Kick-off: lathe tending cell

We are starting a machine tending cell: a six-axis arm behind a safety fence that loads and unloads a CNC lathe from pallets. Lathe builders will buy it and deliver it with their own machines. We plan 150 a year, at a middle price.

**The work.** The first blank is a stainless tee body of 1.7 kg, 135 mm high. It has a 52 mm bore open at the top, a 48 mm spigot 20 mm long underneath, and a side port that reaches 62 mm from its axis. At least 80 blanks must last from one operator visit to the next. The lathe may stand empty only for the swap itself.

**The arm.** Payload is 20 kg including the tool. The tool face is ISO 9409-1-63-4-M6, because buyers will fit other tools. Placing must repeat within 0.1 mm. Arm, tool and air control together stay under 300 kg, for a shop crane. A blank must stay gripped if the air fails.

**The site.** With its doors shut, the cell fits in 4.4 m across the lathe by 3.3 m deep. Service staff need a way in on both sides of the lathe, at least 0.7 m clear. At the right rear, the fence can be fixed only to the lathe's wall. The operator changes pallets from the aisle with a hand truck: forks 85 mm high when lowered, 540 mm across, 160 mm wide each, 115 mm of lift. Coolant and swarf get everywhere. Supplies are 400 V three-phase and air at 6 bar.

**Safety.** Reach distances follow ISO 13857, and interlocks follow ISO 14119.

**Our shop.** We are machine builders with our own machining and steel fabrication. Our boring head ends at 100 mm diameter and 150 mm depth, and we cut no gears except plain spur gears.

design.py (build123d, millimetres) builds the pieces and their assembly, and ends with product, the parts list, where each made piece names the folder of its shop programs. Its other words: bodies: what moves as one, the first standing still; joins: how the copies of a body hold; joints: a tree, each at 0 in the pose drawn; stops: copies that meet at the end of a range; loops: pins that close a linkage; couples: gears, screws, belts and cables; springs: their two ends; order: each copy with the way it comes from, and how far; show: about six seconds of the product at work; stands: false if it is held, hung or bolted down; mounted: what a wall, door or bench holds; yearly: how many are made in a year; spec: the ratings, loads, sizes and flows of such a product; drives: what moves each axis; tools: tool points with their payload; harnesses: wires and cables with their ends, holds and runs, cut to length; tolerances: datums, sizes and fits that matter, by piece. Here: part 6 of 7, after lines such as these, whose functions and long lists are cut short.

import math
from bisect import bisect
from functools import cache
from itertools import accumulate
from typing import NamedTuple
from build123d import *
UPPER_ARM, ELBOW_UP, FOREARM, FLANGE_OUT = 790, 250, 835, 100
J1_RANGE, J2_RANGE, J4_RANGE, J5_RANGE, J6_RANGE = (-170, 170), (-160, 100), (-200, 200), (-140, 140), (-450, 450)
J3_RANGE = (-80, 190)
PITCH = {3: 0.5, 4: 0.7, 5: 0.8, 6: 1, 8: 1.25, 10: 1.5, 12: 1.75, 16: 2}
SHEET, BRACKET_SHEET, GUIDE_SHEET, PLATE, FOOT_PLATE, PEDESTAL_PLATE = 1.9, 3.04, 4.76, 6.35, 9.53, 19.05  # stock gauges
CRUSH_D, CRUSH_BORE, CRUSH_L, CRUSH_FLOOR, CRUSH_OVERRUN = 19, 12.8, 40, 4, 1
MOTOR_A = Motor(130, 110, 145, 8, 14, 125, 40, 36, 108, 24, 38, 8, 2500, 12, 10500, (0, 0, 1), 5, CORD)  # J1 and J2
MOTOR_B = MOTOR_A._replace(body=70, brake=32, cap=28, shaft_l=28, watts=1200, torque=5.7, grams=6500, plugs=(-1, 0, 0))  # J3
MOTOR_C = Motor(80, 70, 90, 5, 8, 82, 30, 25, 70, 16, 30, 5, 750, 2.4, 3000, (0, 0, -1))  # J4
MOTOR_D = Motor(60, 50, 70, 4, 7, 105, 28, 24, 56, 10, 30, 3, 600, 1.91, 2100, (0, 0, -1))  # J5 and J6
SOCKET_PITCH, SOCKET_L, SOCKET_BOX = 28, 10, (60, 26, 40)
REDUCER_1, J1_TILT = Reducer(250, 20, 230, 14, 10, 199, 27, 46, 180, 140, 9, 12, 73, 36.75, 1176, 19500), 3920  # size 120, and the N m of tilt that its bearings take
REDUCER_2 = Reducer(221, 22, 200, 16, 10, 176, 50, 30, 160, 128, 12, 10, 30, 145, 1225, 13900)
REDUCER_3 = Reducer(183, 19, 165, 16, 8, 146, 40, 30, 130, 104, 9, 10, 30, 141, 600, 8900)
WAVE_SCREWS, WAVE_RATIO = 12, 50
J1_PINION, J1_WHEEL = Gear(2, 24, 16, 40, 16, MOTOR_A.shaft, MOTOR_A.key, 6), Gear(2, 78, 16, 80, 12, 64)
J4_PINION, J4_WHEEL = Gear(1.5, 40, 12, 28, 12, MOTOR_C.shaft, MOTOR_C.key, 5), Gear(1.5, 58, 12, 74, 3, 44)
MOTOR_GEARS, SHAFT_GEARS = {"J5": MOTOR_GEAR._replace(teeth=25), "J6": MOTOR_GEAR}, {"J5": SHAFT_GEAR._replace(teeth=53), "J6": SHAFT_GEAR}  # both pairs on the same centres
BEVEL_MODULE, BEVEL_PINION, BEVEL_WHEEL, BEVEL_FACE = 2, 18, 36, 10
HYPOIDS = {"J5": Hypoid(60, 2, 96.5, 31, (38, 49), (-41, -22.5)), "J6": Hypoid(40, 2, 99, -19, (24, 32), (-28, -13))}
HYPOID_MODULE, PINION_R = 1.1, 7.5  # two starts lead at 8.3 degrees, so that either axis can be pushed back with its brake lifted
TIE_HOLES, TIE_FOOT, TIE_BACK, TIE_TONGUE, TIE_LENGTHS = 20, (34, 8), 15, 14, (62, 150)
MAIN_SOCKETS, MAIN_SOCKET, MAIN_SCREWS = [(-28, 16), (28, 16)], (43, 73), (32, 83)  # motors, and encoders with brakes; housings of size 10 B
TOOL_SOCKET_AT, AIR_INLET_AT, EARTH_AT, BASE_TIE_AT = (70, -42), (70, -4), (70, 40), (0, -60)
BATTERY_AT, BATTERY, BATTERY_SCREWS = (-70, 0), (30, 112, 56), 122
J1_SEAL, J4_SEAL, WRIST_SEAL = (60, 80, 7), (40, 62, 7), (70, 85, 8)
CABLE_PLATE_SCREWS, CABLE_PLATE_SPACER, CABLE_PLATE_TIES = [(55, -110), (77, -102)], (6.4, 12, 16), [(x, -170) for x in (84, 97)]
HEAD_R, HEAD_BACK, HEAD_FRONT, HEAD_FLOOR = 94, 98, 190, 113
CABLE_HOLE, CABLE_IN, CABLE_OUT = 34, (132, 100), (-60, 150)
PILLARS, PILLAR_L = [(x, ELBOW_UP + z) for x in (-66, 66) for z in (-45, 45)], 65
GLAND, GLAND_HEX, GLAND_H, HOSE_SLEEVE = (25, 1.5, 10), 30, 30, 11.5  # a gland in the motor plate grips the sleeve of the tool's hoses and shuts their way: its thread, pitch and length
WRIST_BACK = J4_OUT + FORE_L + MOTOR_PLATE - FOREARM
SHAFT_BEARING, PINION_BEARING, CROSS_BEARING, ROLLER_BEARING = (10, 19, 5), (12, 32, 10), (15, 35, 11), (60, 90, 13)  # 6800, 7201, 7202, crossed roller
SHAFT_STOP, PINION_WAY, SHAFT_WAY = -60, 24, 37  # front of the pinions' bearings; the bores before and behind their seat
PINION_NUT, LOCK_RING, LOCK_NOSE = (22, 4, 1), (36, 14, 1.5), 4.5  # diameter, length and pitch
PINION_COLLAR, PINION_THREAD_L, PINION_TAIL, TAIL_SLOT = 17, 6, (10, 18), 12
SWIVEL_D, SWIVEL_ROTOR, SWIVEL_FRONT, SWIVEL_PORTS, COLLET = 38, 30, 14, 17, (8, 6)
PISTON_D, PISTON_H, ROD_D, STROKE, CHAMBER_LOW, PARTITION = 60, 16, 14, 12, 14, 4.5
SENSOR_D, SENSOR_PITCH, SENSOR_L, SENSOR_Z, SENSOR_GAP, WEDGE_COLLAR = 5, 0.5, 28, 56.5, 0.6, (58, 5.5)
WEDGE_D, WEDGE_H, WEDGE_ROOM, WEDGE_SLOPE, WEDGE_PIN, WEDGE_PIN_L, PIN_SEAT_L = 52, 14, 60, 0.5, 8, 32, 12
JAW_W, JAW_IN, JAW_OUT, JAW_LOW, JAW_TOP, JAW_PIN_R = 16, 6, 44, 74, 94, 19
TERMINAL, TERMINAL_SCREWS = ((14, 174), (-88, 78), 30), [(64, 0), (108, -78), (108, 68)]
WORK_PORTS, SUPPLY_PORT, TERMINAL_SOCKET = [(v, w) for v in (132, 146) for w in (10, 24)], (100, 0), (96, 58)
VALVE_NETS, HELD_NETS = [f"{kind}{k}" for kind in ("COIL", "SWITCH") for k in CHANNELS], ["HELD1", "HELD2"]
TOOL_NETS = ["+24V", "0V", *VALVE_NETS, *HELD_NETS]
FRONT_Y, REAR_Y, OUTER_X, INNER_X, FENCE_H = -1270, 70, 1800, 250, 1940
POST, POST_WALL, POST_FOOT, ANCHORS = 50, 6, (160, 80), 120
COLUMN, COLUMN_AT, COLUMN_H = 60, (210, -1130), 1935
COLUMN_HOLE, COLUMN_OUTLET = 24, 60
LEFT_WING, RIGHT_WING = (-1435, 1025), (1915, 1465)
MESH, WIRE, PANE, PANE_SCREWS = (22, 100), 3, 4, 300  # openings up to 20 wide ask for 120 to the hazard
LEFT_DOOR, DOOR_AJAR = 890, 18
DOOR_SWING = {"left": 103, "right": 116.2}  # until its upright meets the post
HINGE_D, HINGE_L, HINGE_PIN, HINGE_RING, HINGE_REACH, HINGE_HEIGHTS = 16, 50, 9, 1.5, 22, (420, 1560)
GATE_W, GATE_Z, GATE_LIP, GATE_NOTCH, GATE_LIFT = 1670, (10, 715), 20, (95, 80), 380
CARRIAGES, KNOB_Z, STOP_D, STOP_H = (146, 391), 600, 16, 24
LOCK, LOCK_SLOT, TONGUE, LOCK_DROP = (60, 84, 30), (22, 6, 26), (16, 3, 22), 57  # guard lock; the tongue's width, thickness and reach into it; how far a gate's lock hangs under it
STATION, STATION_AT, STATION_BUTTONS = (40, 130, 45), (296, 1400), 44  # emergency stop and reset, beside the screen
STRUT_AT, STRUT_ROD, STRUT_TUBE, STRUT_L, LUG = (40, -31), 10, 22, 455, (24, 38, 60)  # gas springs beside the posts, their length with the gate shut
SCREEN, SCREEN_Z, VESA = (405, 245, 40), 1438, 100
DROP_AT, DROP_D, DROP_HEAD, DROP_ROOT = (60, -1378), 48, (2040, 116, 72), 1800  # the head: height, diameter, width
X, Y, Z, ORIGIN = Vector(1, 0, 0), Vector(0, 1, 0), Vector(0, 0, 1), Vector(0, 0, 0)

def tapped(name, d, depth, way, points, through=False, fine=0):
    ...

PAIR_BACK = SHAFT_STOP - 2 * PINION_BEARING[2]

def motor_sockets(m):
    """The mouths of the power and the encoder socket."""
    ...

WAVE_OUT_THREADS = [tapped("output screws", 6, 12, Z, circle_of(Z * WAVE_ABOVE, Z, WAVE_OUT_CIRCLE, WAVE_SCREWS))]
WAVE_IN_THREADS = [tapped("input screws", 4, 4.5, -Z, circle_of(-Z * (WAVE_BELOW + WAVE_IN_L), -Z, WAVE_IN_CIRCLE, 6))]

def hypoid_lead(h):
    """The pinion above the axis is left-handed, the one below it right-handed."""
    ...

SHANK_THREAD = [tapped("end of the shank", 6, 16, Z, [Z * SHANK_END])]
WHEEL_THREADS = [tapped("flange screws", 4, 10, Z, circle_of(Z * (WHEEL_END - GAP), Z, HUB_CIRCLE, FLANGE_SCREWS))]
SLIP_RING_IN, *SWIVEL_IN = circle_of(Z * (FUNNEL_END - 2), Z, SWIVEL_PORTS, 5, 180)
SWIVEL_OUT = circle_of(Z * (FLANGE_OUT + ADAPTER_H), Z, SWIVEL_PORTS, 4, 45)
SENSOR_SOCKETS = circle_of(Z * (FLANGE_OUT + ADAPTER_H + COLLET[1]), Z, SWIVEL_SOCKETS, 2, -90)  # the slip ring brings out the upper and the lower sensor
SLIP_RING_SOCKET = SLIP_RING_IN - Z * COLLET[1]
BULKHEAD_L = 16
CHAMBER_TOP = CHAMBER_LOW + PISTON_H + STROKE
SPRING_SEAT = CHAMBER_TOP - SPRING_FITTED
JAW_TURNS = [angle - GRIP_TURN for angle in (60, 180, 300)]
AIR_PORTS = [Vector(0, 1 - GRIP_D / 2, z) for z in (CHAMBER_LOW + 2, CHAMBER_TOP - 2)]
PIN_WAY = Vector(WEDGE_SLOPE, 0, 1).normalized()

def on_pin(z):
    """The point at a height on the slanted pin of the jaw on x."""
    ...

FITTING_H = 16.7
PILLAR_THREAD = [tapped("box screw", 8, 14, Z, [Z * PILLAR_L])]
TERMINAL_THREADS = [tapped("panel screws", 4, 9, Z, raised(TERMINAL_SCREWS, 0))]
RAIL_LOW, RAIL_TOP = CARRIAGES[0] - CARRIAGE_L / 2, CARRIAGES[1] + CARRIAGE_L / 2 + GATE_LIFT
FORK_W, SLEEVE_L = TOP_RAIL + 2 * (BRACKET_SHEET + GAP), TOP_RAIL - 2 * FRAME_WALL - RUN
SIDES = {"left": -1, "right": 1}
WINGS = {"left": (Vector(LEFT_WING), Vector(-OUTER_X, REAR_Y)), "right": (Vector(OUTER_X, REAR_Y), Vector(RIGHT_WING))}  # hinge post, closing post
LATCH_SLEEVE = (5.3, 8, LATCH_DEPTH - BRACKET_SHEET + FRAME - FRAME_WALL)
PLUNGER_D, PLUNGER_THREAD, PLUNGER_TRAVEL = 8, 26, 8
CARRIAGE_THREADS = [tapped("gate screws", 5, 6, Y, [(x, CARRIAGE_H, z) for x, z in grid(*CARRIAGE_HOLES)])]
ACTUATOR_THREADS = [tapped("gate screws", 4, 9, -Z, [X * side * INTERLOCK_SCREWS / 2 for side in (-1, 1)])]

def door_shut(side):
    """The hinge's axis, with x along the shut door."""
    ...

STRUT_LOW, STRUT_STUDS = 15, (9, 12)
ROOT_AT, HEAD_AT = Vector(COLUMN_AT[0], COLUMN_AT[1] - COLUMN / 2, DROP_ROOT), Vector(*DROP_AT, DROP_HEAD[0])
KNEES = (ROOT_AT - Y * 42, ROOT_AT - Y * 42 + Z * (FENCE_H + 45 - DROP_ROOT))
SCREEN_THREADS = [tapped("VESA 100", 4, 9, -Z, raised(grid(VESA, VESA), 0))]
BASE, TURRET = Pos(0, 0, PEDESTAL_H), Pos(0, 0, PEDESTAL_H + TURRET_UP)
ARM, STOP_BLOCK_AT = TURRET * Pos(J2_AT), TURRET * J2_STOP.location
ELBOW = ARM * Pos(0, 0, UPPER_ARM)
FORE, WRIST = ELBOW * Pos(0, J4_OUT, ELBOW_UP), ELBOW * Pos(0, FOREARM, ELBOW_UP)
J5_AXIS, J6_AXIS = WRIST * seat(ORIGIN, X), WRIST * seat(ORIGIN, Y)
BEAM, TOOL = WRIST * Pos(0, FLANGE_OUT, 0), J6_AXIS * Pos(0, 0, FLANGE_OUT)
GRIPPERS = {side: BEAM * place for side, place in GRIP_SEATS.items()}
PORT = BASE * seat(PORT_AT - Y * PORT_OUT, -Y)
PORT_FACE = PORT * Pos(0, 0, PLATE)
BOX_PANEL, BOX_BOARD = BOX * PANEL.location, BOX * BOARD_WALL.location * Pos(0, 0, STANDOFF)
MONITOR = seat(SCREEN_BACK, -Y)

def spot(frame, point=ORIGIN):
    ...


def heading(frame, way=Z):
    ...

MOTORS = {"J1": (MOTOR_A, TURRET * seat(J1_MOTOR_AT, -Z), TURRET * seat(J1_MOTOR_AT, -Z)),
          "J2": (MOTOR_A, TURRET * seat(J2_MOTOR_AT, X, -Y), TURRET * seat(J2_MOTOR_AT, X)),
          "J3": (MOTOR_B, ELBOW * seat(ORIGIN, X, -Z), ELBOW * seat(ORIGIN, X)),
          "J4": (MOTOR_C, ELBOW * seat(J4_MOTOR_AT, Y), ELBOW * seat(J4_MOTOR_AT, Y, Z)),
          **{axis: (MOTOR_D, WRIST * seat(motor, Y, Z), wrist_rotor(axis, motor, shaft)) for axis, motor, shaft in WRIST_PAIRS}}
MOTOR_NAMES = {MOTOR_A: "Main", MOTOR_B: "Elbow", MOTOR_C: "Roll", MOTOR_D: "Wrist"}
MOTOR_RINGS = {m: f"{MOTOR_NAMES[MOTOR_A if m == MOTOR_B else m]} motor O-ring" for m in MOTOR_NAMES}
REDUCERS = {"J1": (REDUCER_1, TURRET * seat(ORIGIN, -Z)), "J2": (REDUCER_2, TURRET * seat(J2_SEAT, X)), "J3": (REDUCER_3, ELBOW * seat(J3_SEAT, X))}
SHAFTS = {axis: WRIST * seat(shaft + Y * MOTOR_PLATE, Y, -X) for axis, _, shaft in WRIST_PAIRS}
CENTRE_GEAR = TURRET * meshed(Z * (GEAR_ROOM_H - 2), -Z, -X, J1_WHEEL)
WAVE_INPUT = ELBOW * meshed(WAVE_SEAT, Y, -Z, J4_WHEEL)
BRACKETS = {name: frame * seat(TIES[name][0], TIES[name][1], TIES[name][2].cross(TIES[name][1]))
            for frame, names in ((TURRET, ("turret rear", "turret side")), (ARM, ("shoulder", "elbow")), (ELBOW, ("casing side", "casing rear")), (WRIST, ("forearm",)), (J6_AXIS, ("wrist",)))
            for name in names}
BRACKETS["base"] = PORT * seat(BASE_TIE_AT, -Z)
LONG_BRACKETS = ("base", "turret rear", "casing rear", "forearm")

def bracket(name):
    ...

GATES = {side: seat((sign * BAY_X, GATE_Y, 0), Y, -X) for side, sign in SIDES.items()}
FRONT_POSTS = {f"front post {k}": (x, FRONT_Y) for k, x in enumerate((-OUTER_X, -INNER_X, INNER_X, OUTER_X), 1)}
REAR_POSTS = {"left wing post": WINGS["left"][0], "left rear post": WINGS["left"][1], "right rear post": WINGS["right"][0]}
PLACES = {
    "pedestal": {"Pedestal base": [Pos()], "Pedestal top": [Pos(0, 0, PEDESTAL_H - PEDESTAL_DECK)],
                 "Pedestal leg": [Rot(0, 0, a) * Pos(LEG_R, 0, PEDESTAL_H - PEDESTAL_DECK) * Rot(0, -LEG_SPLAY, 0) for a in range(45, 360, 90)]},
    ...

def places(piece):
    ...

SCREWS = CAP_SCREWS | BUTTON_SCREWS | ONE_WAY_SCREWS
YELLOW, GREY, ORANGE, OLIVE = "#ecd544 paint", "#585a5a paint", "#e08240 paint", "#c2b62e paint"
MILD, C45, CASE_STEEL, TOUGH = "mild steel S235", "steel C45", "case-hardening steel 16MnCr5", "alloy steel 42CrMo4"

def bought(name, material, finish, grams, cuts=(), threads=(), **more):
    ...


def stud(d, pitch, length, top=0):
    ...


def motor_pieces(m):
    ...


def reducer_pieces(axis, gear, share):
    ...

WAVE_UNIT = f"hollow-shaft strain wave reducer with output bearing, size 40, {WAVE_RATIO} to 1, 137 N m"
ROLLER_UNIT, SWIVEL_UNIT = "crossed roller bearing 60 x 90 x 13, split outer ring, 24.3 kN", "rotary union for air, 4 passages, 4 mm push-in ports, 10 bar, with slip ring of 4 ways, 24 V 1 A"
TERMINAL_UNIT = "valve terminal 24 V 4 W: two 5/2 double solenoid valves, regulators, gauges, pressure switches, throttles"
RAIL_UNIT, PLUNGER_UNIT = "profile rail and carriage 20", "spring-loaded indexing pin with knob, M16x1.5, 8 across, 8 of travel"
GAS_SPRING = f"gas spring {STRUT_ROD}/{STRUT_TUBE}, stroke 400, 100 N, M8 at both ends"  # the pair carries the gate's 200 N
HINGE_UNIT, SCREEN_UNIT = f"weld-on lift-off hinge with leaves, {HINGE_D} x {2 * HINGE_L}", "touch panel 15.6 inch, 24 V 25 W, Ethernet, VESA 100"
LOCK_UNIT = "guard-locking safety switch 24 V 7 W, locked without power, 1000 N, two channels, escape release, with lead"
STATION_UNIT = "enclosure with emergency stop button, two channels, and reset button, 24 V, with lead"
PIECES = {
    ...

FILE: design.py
    **{name: bought("steel spacer sleeve {:g} x {:g} x {:g}".format(*size), MILD, "zinc steel", grams)
       for name, size, grams in (("Latch sleeve", LATCH_SLEEVE, 7), ("Rail sleeve", (8.4, 13, SLEEVE_L), 19), ("Cable plate spacer", CABLE_PLATE_SPACER, 10))},
    **{name: entry for m in MOTOR_NAMES for name, entry in motor_pieces(m).items()},
    **reducer_pieces("J1", "J1 centre gear", 0.13), **reducer_pieces("J2", "J2 input gear", 0.03), **reducer_pieces("J3", "J3 input gear", 0.035),
    "J4 reducer housing": bought(WAVE_UNIT, "alloy steel", "grey steel", 5236), "J4 reducer output": bought(WAVE_UNIT, "bearing steel", "bright steel", 1540, WAVE_OUT_THREADS),
    "J4 reducer input": bought(WAVE_UNIT, "alloy steel", "bright steel", 660, WAVE_IN_THREADS),
    # A gear cutter supplies the hypoid and bevel gears to drawing, as lapped pairs
    **{f"{axis} hypoid wheel": bought(f"hypoid wheel, module {HYPOID_MODULE}, {h.teeth} teeth, hardened and lapped", "alloy steel", "bright steel", grams) for (axis, h), grams in zip(HYPOIDS.items(), (310, 125))},
    **{f"{axis} hypoid pinion": bought(f"hypoid pinion, module {HYPOID_MODULE}, {h.starts}-start, hardened and lapped", "alloy steel", "bright steel", grams,
                                       threads=stud(PINION_BEARING[0], PINION_NUT[2], PINION_THREAD_L + 1, PAIR_BACK + 1 - SHAFT_STOP)) for (axis, h), grams in zip(HYPOIDS.items(), (78, 85))},
    "Bevel pinion": bought(f"straight bevel pinion, module {BEVEL_MODULE}, {BEVEL_PINION} teeth, hardened and lapped", "alloy steel", "bright steel", 130, SHANK_THREAD),
    "Bevel wheel": bought(f"straight bevel wheel, module {BEVEL_MODULE}, {BEVEL_WHEEL} teeth, hardened and lapped", "alloy steel", "bright steel", 800, WHEEL_THREADS),
    **{f"Roller bearing {ring} ring": bought(ROLLER_UNIT, "bearing steel", "bright steel", grams) for ring, grams in (("outer", 173), ("inner", 127))},
    **{name: bought("rotary shaft seal {} x {} x {}, type A, nbr".format(*size), "rubber NBR", "black rubber", size[1] / 3)
       for name, size in (("J1 seal", J1_SEAL), ("J4 seal", J4_SEAL), ("Wrist seal", WRIST_SEAL))},
    "Grease nipple": bought("grease nipple M6, DIN 71412 A, straight", "zinc steel", "zinc steel", 3, threads=stud(6, 1, 5.5)),
    "Swivel stator": bought(SWIVEL_UNIT, "aluminium", "#7a6e20 paint", 90), "Swivel rotor": bought(SWIVEL_UNIT, "aluminium", "black plastic", 230),
    "Air fitting": bought("straight M5 push-in connector for 4 mm air hose, 10 bar", "brass", "black plastic", 5, threads=stud(5, 0.8, 4)),
    "Power socket": bought("heavy-duty bulkhead housing, size 10 B, with insert of 18 poles and leading earth, 500 V 16 A", "aluminium", "#38393a paint", 210),
    "Signal socket": bought("heavy-duty bulkhead housing, size 10 B, with insert of 42 poles, 250 V 10 A", "aluminium", "#38393a paint", 210),
    "Battery case": bought("battery case with four alkaline C cells, 6 V, with resettable fuse and leads", "ABS", "black plastic", 360),
    "Tool socket": bought("bulkhead connector M17, 12 poles, 60 V 3 A", "brass", "nickel", 45, threads=stud(16, 1.5, BULKHEAD_L)),
    "Air inlet": bought("push-in bulkhead union M16x1.5, 6 mm tube, 10 bar", "brass", "nickel", 40, threads=stud(16, 1.5, BULKHEAD_L)),
    "Box pillar": bought(f"hexagon standoff M8 x {PILLAR_L}, male and female, 17 across flats", "zinc steel", YELLOW, 125, PILLAR_THREAD, stud(8, PITCH[8], 14)),
    "Breather": bought("sintered exhaust breather M16x1.5", "brass", "brass", 40, threads=stud(16, 1.5, 11)),
    "Terminal block": bought(TERMINAL_UNIT, "aluminium", "aluminium", 1100, TERMINAL_THREADS), "Solenoid valve": bought(TERMINAL_UNIT, "PA6-GF30", "grey plastic", 110),
    "Gauge": bought(TERMINAL_UNIT, "ABS", "#dcdcdc plastic", 45), "Regulator": bought(TERMINAL_UNIT, "ABS", "black plastic", 25),
    "Pressure switch": bought(TERMINAL_UNIT, "ABS", "#d4d4d4 plastic", 20), "Throttle": bought(TERMINAL_UNIT, "ABS", "#b0303a plastic", 12),
    **{f"{kind} mesh": bought(f"welded wire mesh {MESH[0]} x {MESH[1]} x {WIRE}, cut to size", MILD, GREY, grams) for kind, grams in (("Side", 6950), ("Front", 5980), ("Door", 4720))},
    "Post plug": bought(f"plug for tube {POST} x {POST} x {POST_WALL}", "LDPE", "#f0b088 plastic", 14), "Column plug": bought(f"plug for tube {COLUMN} x {COLUMN} x {POST_WALL}", "LDPE", "#f0b088 plastic", 20),
    "Grommet": bought(f"grommet for a hole of {COLUMN_HOLE} in a wall of {POST_WALL}, 10 bore", "rubber EPDM", "black rubber", 4),
    "Edge trim": bought("rubber edge trim for 2 sheet, cut to length", "rubber EPDM", "black rubber", 8),
    "Rivet nut": bought("blind rivet nut M4, flat head, sheet 0.5-3, steel", "zinc steel", "zinc steel", 1, [tapped("thread", 4, 4.5, Z, [-Z * 5.5], True)]),
    "Gas spring rod": bought(GAS_SPRING, "steel", "chrome", 265, threads=stud(8, PITCH[8], STRUT_STUDS[0])),
    "Gas spring tube": bought(GAS_SPRING, "steel", "#2c2d2e paint", 380, threads=stud(8, PITCH[8], STRUT_STUDS[1], STRUT_L + STRUT_STUDS[1])),
    "Stop": bought(f"polyamide stop {STOP_D} x {STOP_H} on an M6 steel stud", "PA6", "black plastic", 10, threads=stud(6, 1, 8)),
    "Gate rail": bought(RAIL_UNIT, "bearing steel", "bright steel", 1550), "Carriage": bought(RAIL_UNIT, "bearing steel", "bright steel", 300, CARRIAGE_THREADS),
    "Plunger body": bought(PLUNGER_UNIT, "zinc steel", "zinc steel", 35, threads=stud(16, 1.5, PLUNGER_THREAD)), "Plunger pin": bought(PLUNGER_UNIT, "stainless steel", "stainless steel", 35),
    "Guard lock": bought(LOCK_UNIT, "PBT-GF30", "#38393a plastic", 280), "Gate actuator": bought("angled tongue for a guard-locking switch", "zinc steel", "zinc steel", 90, ACTUATOR_THREADS),
    "Door actuator": bought("straight tongue for a guard-locking switch", "zinc steel", "zinc steel", 70),
    "Stop station": bought(STATION_UNIT, "PC", "yellow plastic", 170), "Stop button": bought(STATION_UNIT, "PA6", "#c0281e plastic", 25), "Reset button": bought(STATION_UNIT, "PA6", "blue plastic", 5),
    "Hinge pin half": bought(HINGE_UNIT, MILD, GREY, 150), "Hinge socket half": bought(HINGE_UNIT, MILD, GREY, 110),
    "Drop arm": bought("hollow support arm for a panel, VESA 100, 15 kg", "aluminium", "#a4a6a8 paint", 4200),
    "Screen case": bought(SCREEN_UNIT, "aluminium", "black plastic", 3400, SCREEN_THREADS), "Screen glass": bought(SCREEN_UNIT, "glass", "#1a1c20 plastic", 300),
    "Workpiece": bought("the customer's turned tee body", "stainless steel 304", "stainless steel", 1700, prop=True)}


def copies(piece, *groups):
    """The names of a piece's copies, in all sub-assemblies or in some."""
    owners = [name for name, group in PLACES.items() for _ in group.get(piece, [])]
    return [f"{piece}-{k}" for k, name in enumerate(owners, 1) if not groups or name in groups]


def one(piece, *groups):
    return copies(piece, *groups)[0]


def motor(axis, *parts):
    title = MOTOR_NAMES[MOTORS[axis][0]]
    return [c for part in parts for c in copies(f"{title} motor {part}", f"{axis} motor", f"{axis} rotor")]


JAWS = [(side, k, GRIPPERS[side] * Rot(0, 0, a)) for side in GRIPPERS for k, a in enumerate(JAW_TURNS, 1)]
# A body is the sub-assembly of its name and those listed with it
CARRIED = {"turret": ["J1 motor", "J2 motor", "turret rear bracket", "turret side bracket"], "upper arm": ["shoulder bracket", "elbow bracket"],
           "elbow": ["J3 motor", "J4 motor", "casing side bracket", "casing rear bracket", "valve box"], "forearm": ["wrist arm", "J5 motor", "J6 motor", "forearm bracket"], "wrist": ["wrist bracket"],
           "flange": ["upper gripper", "lower gripper"],
           **{name: [] for name in ("centre gear", "J4 input", "J5 shaft", "J6 shaft", "cross shaft", *(f"{axis} rotor" for axis in MOTORS), *(f"{side} piston" for side in GRIPPERS),
                                    *(f"{side} jaw {k}" for side, k, _ in JAWS), *(f"{side} {what}" for side in SIDES for what in ("gate", "plunger", "door")))}}
BODIES = {"frame": ["Pedestal base-1"], **{name: [c for group in (name, *more) for piece in PLACES[group] for c in copies(piece, group)] for name, more in CARRIED.items()}}


def joined(how, pieces, to, *groups):
    """Joins each copy to the one in the same turn, or all to a single one."""
    first, second = copies(pieces, *groups), copies(to, *groups)
    return [[a, second[k * len(second) // len(first)], how] for k, a in enumerate(first)]


def panel_welds(name):
    uprights, *rails = [copies(piece, name) for piece in PLACES[name] if piece.endswith(("pright", "rail", "tube"))]
    mesh = [one(piece, name) for piece in PLACES[name] if piece.endswith("mesh")]
    return [[rail, other, "weld"] for kind in rails for rail in kind for other in uprights + mesh]


PANELS = [name for name in PLACES if name.endswith(("panel", "door"))]
JOINS = [
    *joined("weld", "Pedestal leg", "Pedestal base"), *joined("weld", "Pedestal leg", "Pedestal top"), *joined("weld", "Hanging post", "Wall bracket"),
    *([*(one(piece, name) for piece in list(PLACES[name])[:2]), "weld"] for name in (*FRONT_POSTS, *REAR_POSTS, "column")),
    *([cap, post, "weld"] for cap, post in zip(copies("Post cap"), [*copies("Rear post"), "Hanging post-1"])),
    *([hinge, one("Rear post", post), "weld"] for side, post in (("left", "left wing post"), ("right", "right rear post")) for hinge in copies("Hinge pin half", f"{side} wing")),
    *([hinge, one("Upright", f"{side} door"), "weld"] for side in SIDES for hinge in copies("Hinge socket half", f"{side} door")),
    *(weld for name in PANELS for weld in panel_welds(name)), *joined("press", "Post plug", "Front post"), *joined("press", "Column plug", "Column"),
    *joined("snap", "Grommet", "Column"), *joined("snap", "Edge trim", "Box chassis"), *joined("weld", "Pallet pin", "Pallet guide"),
    *joined("weld", "Pallet bearer", "Pallet"), *joined("weld", "End stop", "Pallet guide"), *joined("press", "Cable bush", "Elbow casing"),
    *([skid, bearer, "weld"] for side in SIDES for skid in copies("Pallet skid", f"{side} bay") for bearer in copies("Pallet bearer", f"{side} bay")),
    [one("Switch plate", "stop station"), copies("Short upright", "right front panel")[0], "weld"],
    *joined("weld", "Spring lug", "Gate"), ["Left door strike-1", one("Rear post", "left rear post"), "weld"], ["Right door strike-1", "Hanging post-1", "weld"],
    *([one("Lock plate", f"{side} front panel"), copies("Front rail", f"{side} front panel")[2], "weld"] for side in SIDES),
    *([one("Switch plate", name), copies(rail, name)[1], "weld"] for name, rail in (("left door", "Door rail"), ("right door", "Side rail"))),
    # Rivet nuts are set with a tool that folds them behind the wall
    *([nut, rail, "press"] for nut, rail in zip(copies("Rivet nut"), ("Centre kick tube-1", "Centre rail-2", "Centre rail-1") * 2)),
    ["Screen glass-1", "Screen case-1", "glue"], *([pallet, guide, how] for guide, pallet, how in joined("rests", "Pallet guide", "Pallet")), *joined("rests", "Workpiece", "Pallet"),
    # Bearings, seals, pins and plugs are drawn at their nominal sizes; their tolerance classes give the interference, or a light fit on a ring that is clamped
    *(j for pieces, to in (
        ("J1 seal", "Turret"), ("Centre bearing outer ring", "Turret"), ("Centre bearing inner ring", "J1 centre gear"), ("J4 seal", "Elbow casing"), ("J4 cable pipe", "Forearm"),
        ("Gear pin", "Wrist shaft"), ("Shank pin", "Wrist shaft"), ("Cross bearing outer ring", "J5 hub"), ("Cross bearing inner ring", "Bevel pinion"),
        ("Shaft bearing inner ring", "Wrist shaft"), ("Shaft bearing outer ring", "Motor plate"), ("Dowel sleeve", "Wrist arm"), ("Hub pin", "J5 hub"), ("Flange pin", "Bevel wheel"),
        ("Stop pin", "Turret"), ("Stop dowel", "Turret"), ("Wedge pin", "Wedge"), ("Clinch nut", "Box chassis"), ("Board standoff", "Box chassis")) for j in joined("press", pieces, to)),
    *([dowel, to, "press"] for dowel, to in zip(copies("Dowel"), ("J4 reducer output-1", "Tool flange-1", *["Tool adapter-1"] * 2,
                                                               *(to for cylinder in copies("Gripper cylinder") for to in ("Gripper beam-1", cylinder))))),
    *([seal, housing, "press"] for seal, housing in zip(copies("Wrist seal"), ("Wrist arm-1", "Nose ring-1"))),
    *([ring, f"{axis} hypoid pinion-1", "press"] for axis in SHAFTS for ring in copies("Pinion bearing inner ring", f"{axis} shaft"))]


def joint(name, on, moves, frame, axis=Z, travel=None, kind="hinge", **more):
    return {"name": name, "type": kind, "on": on, "moves": moves, "at": list(spot(frame)), "axis": list(heading(frame, axis)), **({"range": list(travel)} if travel else {}), **more}


JOINTS = [
    joint("J1", "frame", "turret", TURRET, Z, J1_RANGE), joint("J2", "turret", "upper arm", ARM, X, J2_RANGE), joint("J3", "upper arm", "elbow", ELBOW, X, J3_RANGE),
    joint("J4", "elbow", "forearm", FORE, Y, J4_RANGE), joint("J5", "forearm", "wrist", WRIST, X, J5_RANGE), joint("J6", "wrist", "flange", BEAM, Y, J6_RANGE),
    joint("centre gear", "turret", "centre gear", CENTRE_GEAR), joint("J4 input", "elbow", "J4 input", WAVE_INPUT), joint("cross shaft", "wrist", "cross shaft", J5_AXIS),
    *(joint(f"{axis} shaft", "forearm", f"{axis} shaft", shaft) for axis, shaft in SHAFTS.items()),
    *(joint(f"{axis} rotor", on, f"{axis} rotor", MOTORS[axis][2]) for axis, on in zip(MOTORS, ("turret", "turret", "elbow", "elbow", "forearm", "forearm"))),
    *(joint(f"{side} gripper", "flange", f"{side} piston", grip, -Z, (0, STROKE), "slide") for side, grip in GRIPPERS.items()),
    *(joint(f"{side} jaw {k}", "flange", f"{side} jaw {k}", jaw * Pos(on_pin(JAW_LOW)), X, (0, STROKE * WEDGE_SLOPE), "slide") for side, k, jaw in JAWS),
    *(j for side, gate in GATES.items() for j in (
        joint(f"{side} gate", "frame", f"{side} gate", gate * Pos(0, KNOB_Z, 0), Y, (0, GATE_LIFT), "slide", after={f"{side} plunger": PLUNGER_TRAVEL},
              holds_by=[one("Plunger pin", f"{side} plunger"), one("Latch channel", f"{side} bay")]),
        joint(f"{side} plunger", f"{side} gate", f"{side} plunger", gate * Pos(0, KNOB_Z, 0), -Z, (0, PLUNGER_TRAVEL), "slide"),
        joint(f"{side} door", "frame", f"{side} door", door_shut(side) * Pos(0, 0, HINGE_HEIGHTS[0]), -Z, (-DOOR_AJAR, DOOR_SWING[side] - DOOR_AJAR), lifts_off=True)))]
STOPS = [
    *({"joint": f"{side} gripper", "at": at, "between": [one("Piston", f"{side} piston"), one(lid, f"{side} gripper")]}
      for side in GRIPPERS for at, lid in ((0, "Gripper cylinder"), (STROKE, "Gripper cover"))),
    *({"joint": f"{side} gate", "at": at, "between": [copies("Carriage", f"{side} gate")[k], copies("Stop", f"{side} bay")[k]]} for side in SIDES for k, at in enumerate((0, GATE_LIFT))),
    *(stop for side, hinge_post in (("left", "left wing post"), ("right", "right rear post")) for stop in (
        {"joint": f"{side} door", "at": -DOOR_AJAR, "between": [copies("Upright", f"{side} door")[1], one("Stop", f"{side} wing")]},
        {"joint": f"{side} door", "at": DOOR_SWING[side] - DOOR_AJAR, "between": [one("Upright", f"{side} door"), one("Rear post", hinge_post)]}))]
LOOPS = [{"between": [f"{side} jaw {k}", f"{side} piston"], "type": "slot", "at": list(spot(jaw, on_pin(JAW_TOP - 4))), "axis": list(heading(jaw, Y)), "along": list(heading(jaw, PIN_WAY))}
         for side, k, jaw in JAWS]


def couple(follows, drive, ratio, follower, driver, **more):
    return {"follows": follows, "drive": drive, "ratio": ratio, "between": [follower, driver], **more}


# When J5 moves, the cross shaft rolls on its hypoid pinion, and the J6 motor turns to make up for it; the J6 couples count with J5 at rest
COUPLES = [
    couple("centre gear", "J1", REDUCER_1.ratio, "J1 centre gear-1", "J1 reducer carrier-1", unit=True),
    couple("J1 rotor", "centre gear", -J1_WHEEL.teeth / J1_PINION.teeth, "J1 pinion-1", "J1 centre gear-1"),
    couple("J2 rotor", "J2", REDUCER_2.ratio, "J2 input gear-1", "J2 reducer carrier-1", unit=True),
    couple("J3 rotor", "J3", -REDUCER_3.ratio, "J3 input gear-1", "J3 reducer carrier-1", unit=True),
    couple("J4 input", "J4", -WAVE_RATIO, "J4 reducer input-1", "J4 reducer output-1", unit=True),
    couple("J4 rotor", "J4 input", -J4_WHEEL.teeth / J4_PINION.teeth, "J4 pinion-1", "J4 wheel-1"),
    *(couple(f"{axis} shaft", drive, -h.teeth / h.starts, f"{axis} hypoid pinion-1", f"{axis} hypoid wheel-1") for (axis, h), drive in zip(HYPOIDS.items(), ("J5", "cross shaft"))),
    couple("cross shaft", "J6", -BEVEL_WHEEL / BEVEL_PINION, "Bevel pinion-1", "Bevel wheel-1"),
    *(couple(f"{axis} rotor", f"{axis} shaft", -SHAFT_GEARS[axis].teeth / MOTOR_GEARS[axis].teeth, f"{axis} motor gear-1", f"{axis} shaft gear-1") for axis in SHAFTS)]
SPRINGS = [{"copy": one("Grip spring", f"{side} gripper"), "from": [f"{side} piston", list(spot(grip, Z * SPRING_SEAT))], "to": ["flange", list(spot(grip, Z * CHAMBER_TOP))]}
           for side, grip in GRIPPERS.items()]
AIR_BAR, PAYLOAD = 6, 20
PISTON_FORCE = round(AIR_BAR / 10 * math.pi * (PISTON_D ** 2 - ROD_D ** 2) / 4, -1)
# At the wrist, with a friction of 0.1 in the hypoid teeth, 1.91 N m gives 72 at J5 (63.6 to 1, 59% left) and 57 at J6 (51.8 to 1, 58%);
# J5 needs its own 50, and the 20 that the rated torque of J6 puts on it through the bevel pair
DRIVES = [*({"joint": axis, "by": motor(axis, "stator", "rotor"), "rated": rated, "peak": 2.5 * rated, "speed": speed, "brake": True, **({"with": "J5"} if axis == "J6" else {})}
            for axis, rated, speed in zip(MOTORS, (980, REDUCER_2.torque, REDUCER_3.torque, 110, 50, 40), (195, 175, 180, 405, 405, 615))),
          *({"joint": f"{side} gripper", "by": [one("Gripper cylinder", f"{side} gripper"), one("Piston", f"{side} piston")], "rated": PISTON_FORCE, "peak": PISTON_FORCE, "speed": 120}
            for side in GRIPPERS)]


# ======== Wiring ========
# The controller stands in its own cabinet; its cables end at the base's connector plate.
# Rails: 400 V three-phase from six servo drivers (J1, J2 6.5 A; J3 3.2 A; J4 2 A; J5, J6 1.8 A), alone on the power socket, whose leading contact earths the plate and the motors;
# 24 V 0.5 A for each brake, and 5 V 0.15 A for each encoder from its driver, backed by the 6 V battery, on the signal socket;
# 24 V 0.5 A for valves, pressure switches and grip sensors, on the tool socket. The screen takes 24 V 1 A and its data over one lead from the cabinet.
# The emergency stop and the lock of each gate and door go to the controller's two-channel stop circuit, which cuts the drivers and lets the brakes fall; the stop buttons of
# pendant and lathe lie in the same circuit. The controller frees a lock (24 V 0.3 A) only when the arm stands, and starts again only after the reset button outside the fence.
PHASES = {MOTOR_A: ("AWG16", 6.5), MOTOR_B: ("AWG20", 3.2), MOTOR_C: ("AWG20", 2), MOTOR_D: ("AWG22", 1.8)}
TIE_GRIP = 16  # from the end of a bracket's tongue


def end(on, by, frame, point, way=Z, **more):
    return {"on": on, "by": by, "at": list(spot(frame, point)), "out": list(heading(frame, way)), **more}


def tie(name, bundle, **more):
    long = name in LONG_BRACKETS
    piece = one(f"{'Long' if long else 'Short'} cable bracket", "connector plate" if name == "base" else f"{name} bracket")
    return {"tie": piece, "at": list(spot(BRACKETS[name], (0, -TIE_BACK - bundle / 2, TIE_LENGTHS[long] - TIE_GRIP))), "along": list(heading(BRACKETS[name])), **more}


def braided(*run):
    return {"via": list(run), "cover": "braid"}


def sheathed(*run):
    """Outside the castings and in the forearm the bundle lies in a closed polyurethane sleeve, against swarf and coolant."""
    return {"via": list(run), "cover": "sleeve"}


def via(frame, *points):
    return [list(spot(frame, point)) for point in points]


def motor_ends(axis):
    m, flange, _ = MOTORS[axis]
    out, (power, encoder) = Vector(m.plugs), motor_sockets(m)
    on, = motor(axis, "encoder" if out == -Z else "brake")
    more = {"keyed": f"label {axis}", **({"exit": list(-X)} if axis in SHAFTS else {})}  # the plugs in the forearm are angled
    return {f"{axis} power": end(on, "M12 power 6" if out == -Z else "M17 6", flange, power, out, **more), f"{axis} encoder": end(on, "M12 5", flange, encoder, out, **more)}


def motor_wires(k, axis):
    size, amps = PHASES[MOTORS[axis][0]]
    cores = [*((f"{axis} {phase}", f"power.{3 * k + n}", f"{size} flex 600 V {colour}", amps) for n, (phase, colour) in enumerate(zip("UVW", ("red", "white", "black")), 1)),
             ("PE", "earths.1", f"{size} flex 600 V green-yellow", 0),
             *((f"{axis} BRAKE{pole}", f"signal.{5 * len(MOTORS) + 2 * k + n}", f"AWG22 flex {colour}", 0.5) for n, (pole, colour) in enumerate(zip("+-", ("brown", "blue")), 1))]
    return [[net, start, f"{axis} power.{pin}", wire, load] for pin, (net, start, wire, load) in enumerate(cores, 1)]


def encoder_cable(k, axis):
    cores = [(f"{axis} 5V", "red", 0.15), ("ENCODER 0V", "black", 0.15), (f"{axis} DATA+", "blue", 0.02), (f"{axis} DATA-", "white", 0.02), ("BATTERY+", "orange", 0.001)]
    return {"kind": "5x0.14 screened robot cable", "d": 4, "from": "signal", "to": f"{axis} encoder",
            "cores": [[net, str(5 * k + pin), str(pin), colour, amps] for pin, (net, colour, amps) in enumerate(cores, 1)]}


def cable(kind, d, start, finish, cores, first=1):
    """Cores (net, amps) that run from pin to like pin."""
    colours = ("brown", "blue", "white", "black", "green", "yellow", "pink", "grey", "red", "violet")
    return {"kind": kind, "d": d, "from": start, "to": finish, "cores": [[net, str(k + first), str(k + first), colours[k], amps] for k, (net, amps) in enumerate(cores)]}


def tool_cable(d, start, finish, nets, first=1):
    return cable(f"{len(nets)}x0.14 robot cable", d, start, finish, [(net, 0.3 if "V" in net else 0.05) for net in nets], first)


def hose(start, finish, d=4):
    return {"kind": "black PU hose", "d": d, "from": start, "to": finish}


AIR_LINES = range(len(WORK_PORTS))
# Between gland and wrist the hoses lie in one open turn, which takes the travel of J5
HOSE_TURN = [(10, -205, -10), (-15, -185, -47), (-56, -168, 3), (-10, -152, 52), (39, -135, 13), (5, -110, -12)]
PORT_BACK, BULKHEAD_BACK, TERMINAL_BACK = PLATE - SOCKET_L, PLATE - BULKHEAD_L, -TERMINAL[2] - COLLET[1]
ARM_HARNESS = {
    "name": "Arm", "after": "Box screw-1",
    "ends": {
        **{name: end(f"{name.title()} socket-1", f"heavy-duty {poles}", PORT, (*at, PORT_BACK), -Z, row=list(Z), amps=amps, keyed="coding pins")
           for name, poles, amps, at in zip(("power", "signal"), (19, 42), (16, 10), MAIN_SOCKETS)},
        "earths": {"by": "splice", "at": list(spot(BASE, (70, -90, 150))), "along": list(Y)},
        "tool": end("Tool socket-1", "solder", PORT, (*TOOL_SOCKET_AT, BULKHEAD_BACK), -Z, pitch=1.2), "air": end("Air inlet-1", "fitting", PORT, (*AIR_INLET_AT, BULKHEAD_BACK), -Z),
        "battery": end("Battery case-1", "lead", PORT_FACE, (*BATTERY_AT, -BATTERY[2]), -Z), "earth": end("Earth screw-1", "ring M5", PORT, (*EARTH_AT, 0), Y, row=list(Y)),
        **{name: plug for axis in MOTORS for name, plug in motor_ends(axis).items()},
        "sensors": {"board": "Valve board-1", "ref": "J3"}, "slip ring": end("Swivel stator-1", "M5 4", J6_AXIS, SLIP_RING_SOCKET, -Z, after="Wrist screw-1"),
        "board": {"board": "Valve board-1", "ref": "J1"}, "supply": end("Terminal block-1", "fitting", BOX_PANEL, (*SUPPLY_PORT, TERMINAL_BACK), -Z),
        **{f"port {k}": end("Terminal block-1", "fitting", BOX_PANEL, (*WORK_PORTS[k], TERMINAL_BACK), -Z) for k in AIR_LINES},
        **{f"swivel {k}": end("Swivel stator-1", "fitting", J6_AXIS, SWIVEL_IN[k] - Z * COLLET[1], -Z, after="Wrist screw-1") for k in AIR_LINES}},
    "holds": {**{name: tie(name, 24) for name in ("base", "turret rear")}, **{name: tie(name, 21) for name in ("turret side", "shoulder", "elbow", "casing side")},
              "casing rear": tie("casing rear", 17), "forearm": tie("forearm", 17), "wrist": tie("wrist", HOSE_SLEEVE, after="Wrist screw-1"),
              "gland": {"by": "Hose gland-1", "at": list(spot(WRIST, Y * (WRIST_BACK + GLAND_H - 6))), "along": list(Y)},
              **{name: {"at": list(spot(frame, at)), "along": list(-Y)} for name, frame, at in (("box", ELBOW, (-50, 0, 160)), ("wrist motors", FORE, (10, 225, -38)))}},

    "runs": [
        *([name, length, "base"] for name, length in (("power", 120), ("signal", 120), ("tool", 175), ("air", 175), ("battery", 160))), ["earth", 100, "earths"], ["earths", 125, "base"],
        # The whole bundle stands on the J1 axis from the floor of the base to the top of the long bracket, and takes the twist there
        braided("base", 515, *via(BASE, (0, 0, 130), (0, -6, 300)), "turret rear"),
        sheathed("turret rear", 190, "J1 power"), ["turret rear", 245, "J1 encoder"],
        sheathed("turret rear", 320, *via(TURRET, (-18, 12, 205), (-22, 40, 150), (-48, 100, 120)), "J2 power"),
        ["turret rear", 280, *via(TURRET, (-26, 12, 205), (-28, 45, 160), (-52, 85, 138)), "J2 encoder"],
        sheathed("turret rear", 335, *via(TURRET, (25, -25, 265), (60, -20, 220), (60, -10, 130)), "turret side"),
        sheathed("turret side", 400, *via(TURRET, (270, 80, 150)), "shoulder"), sheathed("shoulder", 850, *via(ARM, (155, 0, 80), (158, -15, 400), (150, 0, 720)), "elbow"),
        sheathed("elbow", 440, *via(ELBOW, (290, 70, 50)), "casing side"),
        braided("casing side", 350, *via(ELBOW, (40, *CABLE_IN), (-45, 135, 110), (CABLE_OUT[0], HEAD_BACK, CABLE_OUT[1])), "box"),
        sheathed("box", 130, "J3 power"),
        *(["box", length, name] for name, length in (("J3 encoder", 130), ("J4 power", 145), ("J4 encoder", 170), ("board", 210), ("sensors", 215), ("supply", 140), ("casing rear", 160))),
        sheathed("casing rear", 460, *via(ELBOW, (0, HEAD_BACK, ELBOW_UP + 4)), *via(FORE, (0, 25, 4), (-9, 160, 18)), "forearm"),
        sheathed("forearm", 210, *via(FORE, (-16, 262, 8), (-14, 290, -18), (0, 265, -42)), "wrist motors"),
        *(sheathed("wrist motors", length, f"{axis} power") for axis, length in zip(SHAFTS, (135, 115))),
        *(["wrist motors", length, f"{axis} encoder"] for axis, length in zip(SHAFTS, (120, 110))),
        *([f"port {k}", 200, *via(ELBOW, (-15, -85, 268)), "casing rear"] for k in AIR_LINES),
        sheathed("forearm", 174, "gland"), sheathed("gland", 440, *via(WRIST, *HOSE_TURN), "wrist"),
        *(["wrist", length, f"swivel {k}"] for k, length in enumerate((44, 46, 46, 44))), ["wrist", 16.5, "slip ring"]],
    "wires": [*(wire for k, axis in enumerate(MOTORS) for wire in motor_wires(k, axis)), *(["PE", start, "earths.1", "AWG16 flex 600 V green-yellow"] for start in ("power.19", "earth.1")),
              *([net, f"battery.{pole}", f"signal.{5 * k + pin}", f"AWG26 {colour}", 0.001]
                for k in range(len(MOTORS)) for pole, net, pin, colour in ((1, "BATTERY+", 5, "red"), (2, "ENCODER 0V", 2, "black")))],
    "cables": [*(encoder_cable(k, axis) for k, axis in enumerate(MOTORS)), *(tool_cable(4.2, "tool", "board", TOOL_NETS[k:k + 6], k + 1) for k in (0, 6)), hose("air", "supply", 6),
               tool_cable(3.6, "sensors", "slip ring", ["+24VF", "0V", *HELD_NETS]),
               *(hose(f"port {k}", f"swivel {k}") for k in AIR_LINES)]}


def lead(name, after, ends, run, line, holds=None):
    """A harness of one cable or hose."""
    return {"name": name, "after": after, "ends": ends, "holds": holds or {}, "runs": [run], "cables": [line]}


def gripper_hose(k, side, port, length):
    fitting = copies("Air fitting", f"{side} gripper")[port]
    ends = {"swivel": end("Swivel rotor-1", "fitting", J6_AXIS, SWIVEL_OUT[k] + Z * COLLET[1]),
            "gripper": end(fitting, "fitting", GRIPPERS[side], AIR_PORTS[port] - Y * FITTING_H, -Y, after=fitting)}
    return lead(f"Gripper hose {k + 1}", one("Swivel set screw", "flange"), ends, ["swivel", length, "gripper"], hose("swivel", "gripper"))


def sensor_lead(side, net, mouth):
    sensor, = PLACES[f"{side} gripper"]["Grip sensor"]
    ends = {"swivel": end("Swivel rotor-1", "M5 3", J6_AXIS, mouth, keyed=f"label {side}"), "sensor": end(one("Grip sensor", f"{side} gripper"), "lead", sensor, Z * SENSOR_L)}
    return lead(f"Sensor of the {side} gripper", one("Gripper bolt", "lower gripper"), ends, ["swivel", 120, "sensor"], tool_cable(2.5, "swivel", "sensor", ["+24VF", "0V", net]))


def safety_lead(group, unit, gland, nets, post_copy, x, y, heights, lengths, *way):
    """It leaves its unit downward, runs down a post on adhesive mounts, and on to the controller."""
    ends = {"unit": {"on": one(unit, group), "by": "lead", "at": list(spot(PLACES[group][unit][0], gland)), "out": list(-Z)},
            "cabinet": {"by": "open", "at": [x, y + 80, heights[-1] - 75], "out": list(-Y)}}
    holds = {f"mount {k}": {"by": "glue", "on": post_copy, "at": [x, y, z], "along": list(Z)} for k, z in enumerate(heights, 1)}
    first, *others = holds
    run = ["unit", lengths[0], *via(Pos(), *way), first, *(part for hold in others for part in (1 - heights.step, hold)), lengths[1], "cabinet"]
    return lead(f"{unit} of the {group}" if unit.lower() != group else unit, one("Switch screw", group), ends, run,
                cable("6x0.25 cable", 4.9, "unit", "cabinet", [(net if "V" in net else f"{group} {net}", 0.3) for net in nets]), holds)


def lock_lead(group, *way):
    return safety_lead(group, "Guard lock", (0, LOCK[1] / 2, LOCK[2] / 2), ("+24V", "0V", "STOP A", "STOP B", "UNLOCK", "LOCKED"), *way)


ON_POST = POST / 2 + 2.5
SCREEN_CORNERS = [Vector(*DROP_AT, SCREEN_Z), HEAD_AT, *KNEES[::-1], Vector(*COLUMN_AT, DROP_ROOT),
                  *(Vector(*COLUMN_AT, COLUMN_OUTLET) + Y * y for y in (0, 100))]
SCREEN_WAY = [a + (b - a).normalized() * s for a, b in zip(SCREEN_CORNERS, SCREEN_CORNERS[1:]) for s in range(25, round((b - a).length) - 20, 50)]
HARNESSES = [
    ARM_HARNESS, *(gripper_hose(k, *line) for k, line in enumerate((("lower", 0, 105), ("lower", 1, 120), ("upper", 0, 105), ("upper", 1, 120)))),
    lead("Valves", "Terminal screw-1", {"board": {"board": "Valve board-1", "ref": "J2"}, "terminal": end("Terminal block-1", "M12 12", BOX_PANEL, (*TERMINAL_SOCKET, -TERMINAL[2] - SOCKET_L), -Z)},
         ["board", 180, "terminal"], tool_cable(5.4, "board", "terminal", ["+24VF", "0V", *VALVE_NETS])),
    *(sensor_lead(*line) for line in zip(GRIPPERS, HELD_NETS, SENSOR_SOCKETS)),
    *(lock_lead(f"{side} bay", f"Front post-{k}", SIDES[side] * (INNER_X + ON_POST), FRONT_Y + 10, range(320, 0, -120), (175, 128)) for side, k in (("left", 2), ("right", 3))),
    lock_lead("left wing", one("Rear post", "left rear post"), ON_POST - OUTER_X, REAR_Y - 5, range(780, 0, -140), (215, 128)),
    lock_lead("right wing", "Hanging post-1", RIGHT_WING[0] - ON_POST, RIGHT_WING[1] + 5, range(780, 600, -140), (200, 128)),
    safety_lead("stop station", "Stop station", (-STATION[1] / 2, -12, STATION[2] / 2), ("STOP A IN", "STOP A", "STOP B IN", "STOP B", "+24V", "RESET"),
                "Front post-3", INNER_X + ON_POST, FRONT_Y + 16, range(1200, 0, -140), (178, 135), (312, FRONT_Y - 15, 1295), (310, FRONT_Y + 22, 1265)),
    lead("Screen", "Drop arm screw-1", {"screen": end("Screen case-1", "spring", MONITOR, ORIGIN, -Z, pitch=2.5), "cabinet": {"by": "open", "at": [INNER_X + 38, COLUMN_AT[1] + 220, 5], "out": list(-Y)}},
         ["screen", 3120, *via(Pos(), *SCREEN_WAY), "cabinet"],
         cable("6x0.25 screened cable", 5, "screen", "cabinet", [("+24V", 1), ("0V", 1), *((f"{pair}{pole}", 0.02) for pair in ("TX", "RX") for pole in "+-")]))]


# ======== Order of assembly ========
def put(names, way=Z, travel=0, *groups):
    """A step for copies, for all copies of a piece in some sub-assemblies, or for a group that was built aside."""
    names = [names] if isinstance(names, str) and names[0] == "@" else copies(names, *groups) if isinstance(names, str) else names
    return {"put": names, **({"from": list(way), "travel": travel} if travel else {})}


def aside(name, steps, way, travel):
    return [{"group": name, "steps": steps}, put(f"@{name}", way, travel)]


def each(piece, travel, *groups):
    """Steps for the copies of a piece that come along their own z, one for each direction."""
    ways = {}
    for name, place in zip(copies(piece), places(piece)):
        if name in copies(piece, *groups):
            ways.setdefault(tuple(round(v, 6) for v in heading(place)), []).append(name)
    return [put(names, way, travel) for way, names in ways.items()]


def screws(piece, *groups):
    return each(piece, SCREWS[piece][1] + 25, *groups)


def bearing(kind, k):
    return [copies(f"{kind} bearing {ring} ring")[k] for ring in ("outer", "inner")]


def fit_motor(axis, gear):
    m, flange, _ = MOTORS[axis]
    steps = [put(motor(axis, "stator", "rotor", "brake", "encoder")), put(MOTOR_RINGS[m], heading(flange), 50, f"{axis} motor"), put(gear, heading(flange), 50, f"{axis} rotor")]
    steps += [put("Input gear screw", X, 120, f"{axis} rotor")] if "input" in gear else each(f"{gear} set screw", 12, f"{axis} rotor")
    return aside(f"{axis} motor", steps, -heading(flange), 160) + screws(f"{MOTOR_NAMES[m]} motor screw", f"{axis} motor")


def fit_bracket(name, group=None):
    group, (piece, screw) = group or f"{name} bracket", bracket(name)
    return each(piece, 100, group) + screws(screw, group)


def fit_reducer(axis):
    """The bearing of J1's centre gear is pressed on at the bench, and goes in with the reducer."""
    way, unit = heading(REDUCERS[axis][1]), [f"{axis} reducer case-1", f"{axis} reducer carrier-1"]
    steps = aside("J1 reducer", [put([*unit, "J1 centre gear-1"]), put(bearing("Centre", 0), -way, 20)], way, 80) if axis == "J1" else [put(unit, way, 80)]
    return [put(f"{axis} case O-ring", way, 30), *steps, *screws(f"{axis} case screw")]


def fit_shaft(axis, k):
    """The pinion, with its bearings, is screwed into mesh and locked; its shaft follows."""
    shaft, pinion = f"{axis} shaft", f"{axis} pinion"
    head = [put(f"{axis} hypoid pinion"), put(bearing("Pinion", 2 * k + 1), -Y, 50), put(bearing("Pinion", 2 * k), -Y, 50), put("Pinion nut", -Y, 30, shaft)]
    drive = [put("Wrist shaft", Z, 0, shaft), *each("Shank pin", 30, shaft), put(f"{axis} shaft gear", -Y, 50), *each("Gear pin", 30, shaft)]
    return [put([copies("Pinion shim")[k]], -Y, 230), {"group": pinion, "steps": head},
            {"put": [f"@{pinion}"], "path": [[0, -30, 0], [0, -250, 0]], "lead": hypoid_lead(HYPOIDS[axis]), "at": list(spot(SHAFTS[axis]))},
            put([copies("Lock ring")[k]], -Y, 210), *aside(shaft, drive, -Y, 210)]


def fit_gripper(side):
    """Head, jaws and wedge are pinned together in a jig that backs the wedge under the press; the set then goes on its two pilots, and is screwed to the rod."""
    body, piston, up = f"{side} gripper", f"{side} piston", heading(GRIPPERS[side])
    jaws, (beam_dowel, head_dowel) = [(f"{side} jaw {k}", heading(jaw, X)) for s, k, jaw in JAWS if s == side], copies("Dowel", body)
    jaw_set = [put("Gripper head", Z, 0, body), *(put("Jaw", out, 50, name) for name, out in jaws), put("Wedge", -up, 30, piston), *each("Wedge pin", 40, piston)]
    steps = [put("Gripper cylinder", Z, 0, body), put([head_dowel], up, 20), put("Rod O-ring", up, 30, body), put("Grip spring", -up, 50, body),
             *aside(piston, [put("Piston", Z, 0, piston), put("Piston O-ring", -up, 30, piston)], -up, 60), *aside(f"{side} jaw set", jaw_set, up, 30), *screws("Wedge screw", piston),
             *aside(f"{side} cover", [put("Gripper cover", Z, 0, body), put("Piston O-ring", up, 20, body)], -up, 20),
             *screws("Tie screw", body), put("Chip cover", up, 20, body), *screws("Chip cover screw", body),
             *(step for name, _ in jaws for step in (put("Finger", up, 50, name), *screws("Finger screw", name))),
             *each("Air fitting", 20, body), *each("Grip sensor", 30, body), *each("Sensor nut", 20, body)]
    return [put([beam_dowel], up, 20), *aside(body, steps, up, 30), *screws("Gripper bolt", body)]


def fit_panel(name, way):
    first, second = copies(next(iter(PLACES[name])), name)
    along = heading(next(iter(PLACES[name].values()))[0], X)
    steps = [put([first]), *(put(piece, along, 30, name) for piece in PLACES[name] if piece.endswith(("rail", "tube"))), put([second], along, 30),
             *(put(piece, Z.cross(along), 30, name) for piece in PLACES[name] if piece.endswith(("mesh", "Rivet nut", "Pane"))), *screws("Pane screw", name),
             *each("Lock plate", 20, name), *each("Switch plate", 20, name), *([put("Hinge socket half", -along, 30, name), *each("Door actuator", 30, name), *screws("Door actuator screw", name)] if "door" in name else [])]
    return aside(name, steps, way, 45) + each("Panel screw", 50, name)


def fit_post(name):
    foot, piece = list(PLACES[name])[:2]
    return aside(name, [put(foot, Z, 0, name), put(piece, Z, 30, name)], Z, 30)


def fit_bay(side):
    bay, gate = f"{side} bay", f"{side} gate"
    return [put("Pallet guide", Z, 30, bay), put("Pallet pin", Z, 20, bay), put("End stop", Z, 20, bay),
            *aside(f"{side} pallet", [put("Pallet", Z, 0, bay), put("Pallet bearer", -Z, 120, bay), put("Pallet skid", -Z, 90, bay), put("Workpiece", Z, 40, bay)], Z, 200),
            *fit_panel(f"{side} side panel", X * SIDES[side]), *fit_panel(f"{side} front panel", -Y),
            put("Latch sleeve", -Y, 40, bay), put("Latch channel", -Y, 40, bay), *screws("Latch bolt", bay), put("Latch nut", Y, 20, bay), put("Guard lock", -Y, 30, bay), *screws("Switch screw", bay),
            put("Gate rail", -Y, 40, bay), *screws("Rail screw", bay), *(put(copies("Carriage", gate)[k::2], Z, RAIL_TOP) for k in range(2)), put("Stop", -Y, 30, bay),
            *(put(list(parts), Z, 20) for parts in zip(copies("Gas spring rod", bay), copies("Gas spring tube", gate))),
            *aside(gate, [put("Gate", Z, 0, gate), put("Spring lug", Y, 20, gate), put([one("Plunger body", gate), one("Plunger pin", f"{side} plunger")], -Y, 50), put("Plunger nut", Y, 50, gate)], -Y, 60),
            *screws("Gate screw", gate), put("Spring nut", Z, 20, gate), {"put": copies("Gate actuator", gate), "path": [[0, 0, 55], [0, 22, 0], [0, 0, 135]]}, *screws("Actuator screw", gate)]


def fit_wing(side):
    wing, (start, finish) = f"{side} wing", WINGS[side]
    rail = [put(f"{side.title()} top rail"), *(put([sleeve], (finish - start).normalized() * way, 40) for sleeve, way in zip(copies("Rail sleeve", wing), (-1, 1)))]
    lock = [put(f"{side.title()} door strike", -Y * SIDES[side], 30), *each("Stop", 20, wing), *each("Guard lock", 30, wing), *screws("Switch screw", wing)]
    return [put("Post cap", Z, 20, wing), put("Hinge pin half", Y * SIDES[side], 40, wing), *lock, *fit_panel(f"{side} door", Z), put("Fork", Z, 20, wing), *screws("Fork screw", wing),
            *aside(f"{side} top rail", rail, Z, 80), *screws("Rail bolt", wing), *each("Rail nut", 25, wing)]


STOP_STEPS = [put("Stop dowel", X, 30), *aside("J2 stop", [put("Stop block"), *each("Crush cup", 10), *each("Cup screw", CRUSH_L + 20)], X, 30), *screws("Stop block screw")]
TURRET_STEPS = [put("Turret"), put("Stop pin", -Z, 60), *STOP_STEPS, put("J1 seal", -Z, 80), *fit_reducer("J1"), put("J1 carrier O-ring", -Z, 30),
                put("Base", -Z, 60), *screws("J1 carrier screw"), put("J1 pipe O-ring", -Z, 300), put("J1 cable pipe", -Z, 400), *screws("Pipe screw"), *each("Outlet plug", 20)]
ELBOW_STEPS = [put("Elbow casing"), *each("Port plug", 20, "elbow"), *each("Cable bush", 20), put("Buffer pin", X, 30, "elbow"),
               *fit_reducer("J3"), put("J3 carrier O-ring", X, 20), *fit_motor("J3", "J3 input gear"), put("J4 seal", -Y, 30), put("J4 housing O-ring", Y, 30),
               *aside("J4 reducer", [put([f"J4 reducer {part}-1" for part in ("housing", "output", "input")]), put("J4 wheel", -Y, 30), *screws("J4 wheel screw")], Y, 90),
               *screws("J4 housing screw"), *fit_motor("J4", "J4 pinion"), *fit_bracket("casing side"), *fit_bracket("casing rear"), put("Box pillar", -Y, 30)]
HUB_STEPS = [put("J5 hub"), put(bearing("Cross", 0), -X, 20), put([one("Shim")], -X, 20), put("Bevel pinion", -X, 60), put("Cross spacer", X, 40), put("Preload shim", X, 40), put(bearing("Cross", 1), X, 30)]
SWIVEL_STEPS = [put(["Swivel stator-1", "Swivel rotor-1"]), put("Stator O-ring", Y, 130)]
HOUSING_STEPS = [put("Wrist housing"), *aside("swivel", SWIVEL_STEPS, -Y, 180), *each("Swivel set screw", 50, "wrist"), *each("Port plug", 20, "wrist"), *fit_bracket("wrist"),
                 *aside("J5 hub", HUB_STEPS, X, 40), *aside("bevel wheel", [put("Bevel wheel"), put("Flange pin", Y, 20), put("Wheel shim", Y, 30, "flange")], Y, 120), put(bearing("Roller", 1), Y, 80),
                 *aside("nose", [put("Nose ring"), put("Wrist seal", Y, 20, "wrist")], Y, 60), *screws("Nose screw"),
                 *aside("flange", [put("Tool flange"), put("Rotor O-ring", -Y, 20)], Y, 70), *screws("Flange screw"), put([one("Dowel", "flange")], Y, 20)]
PLATE_STEPS = [put("Motor plate"), *(put(bearing("Shaft", k), Y, 20) for k in range(2)), *each("Hose gland", 20)]
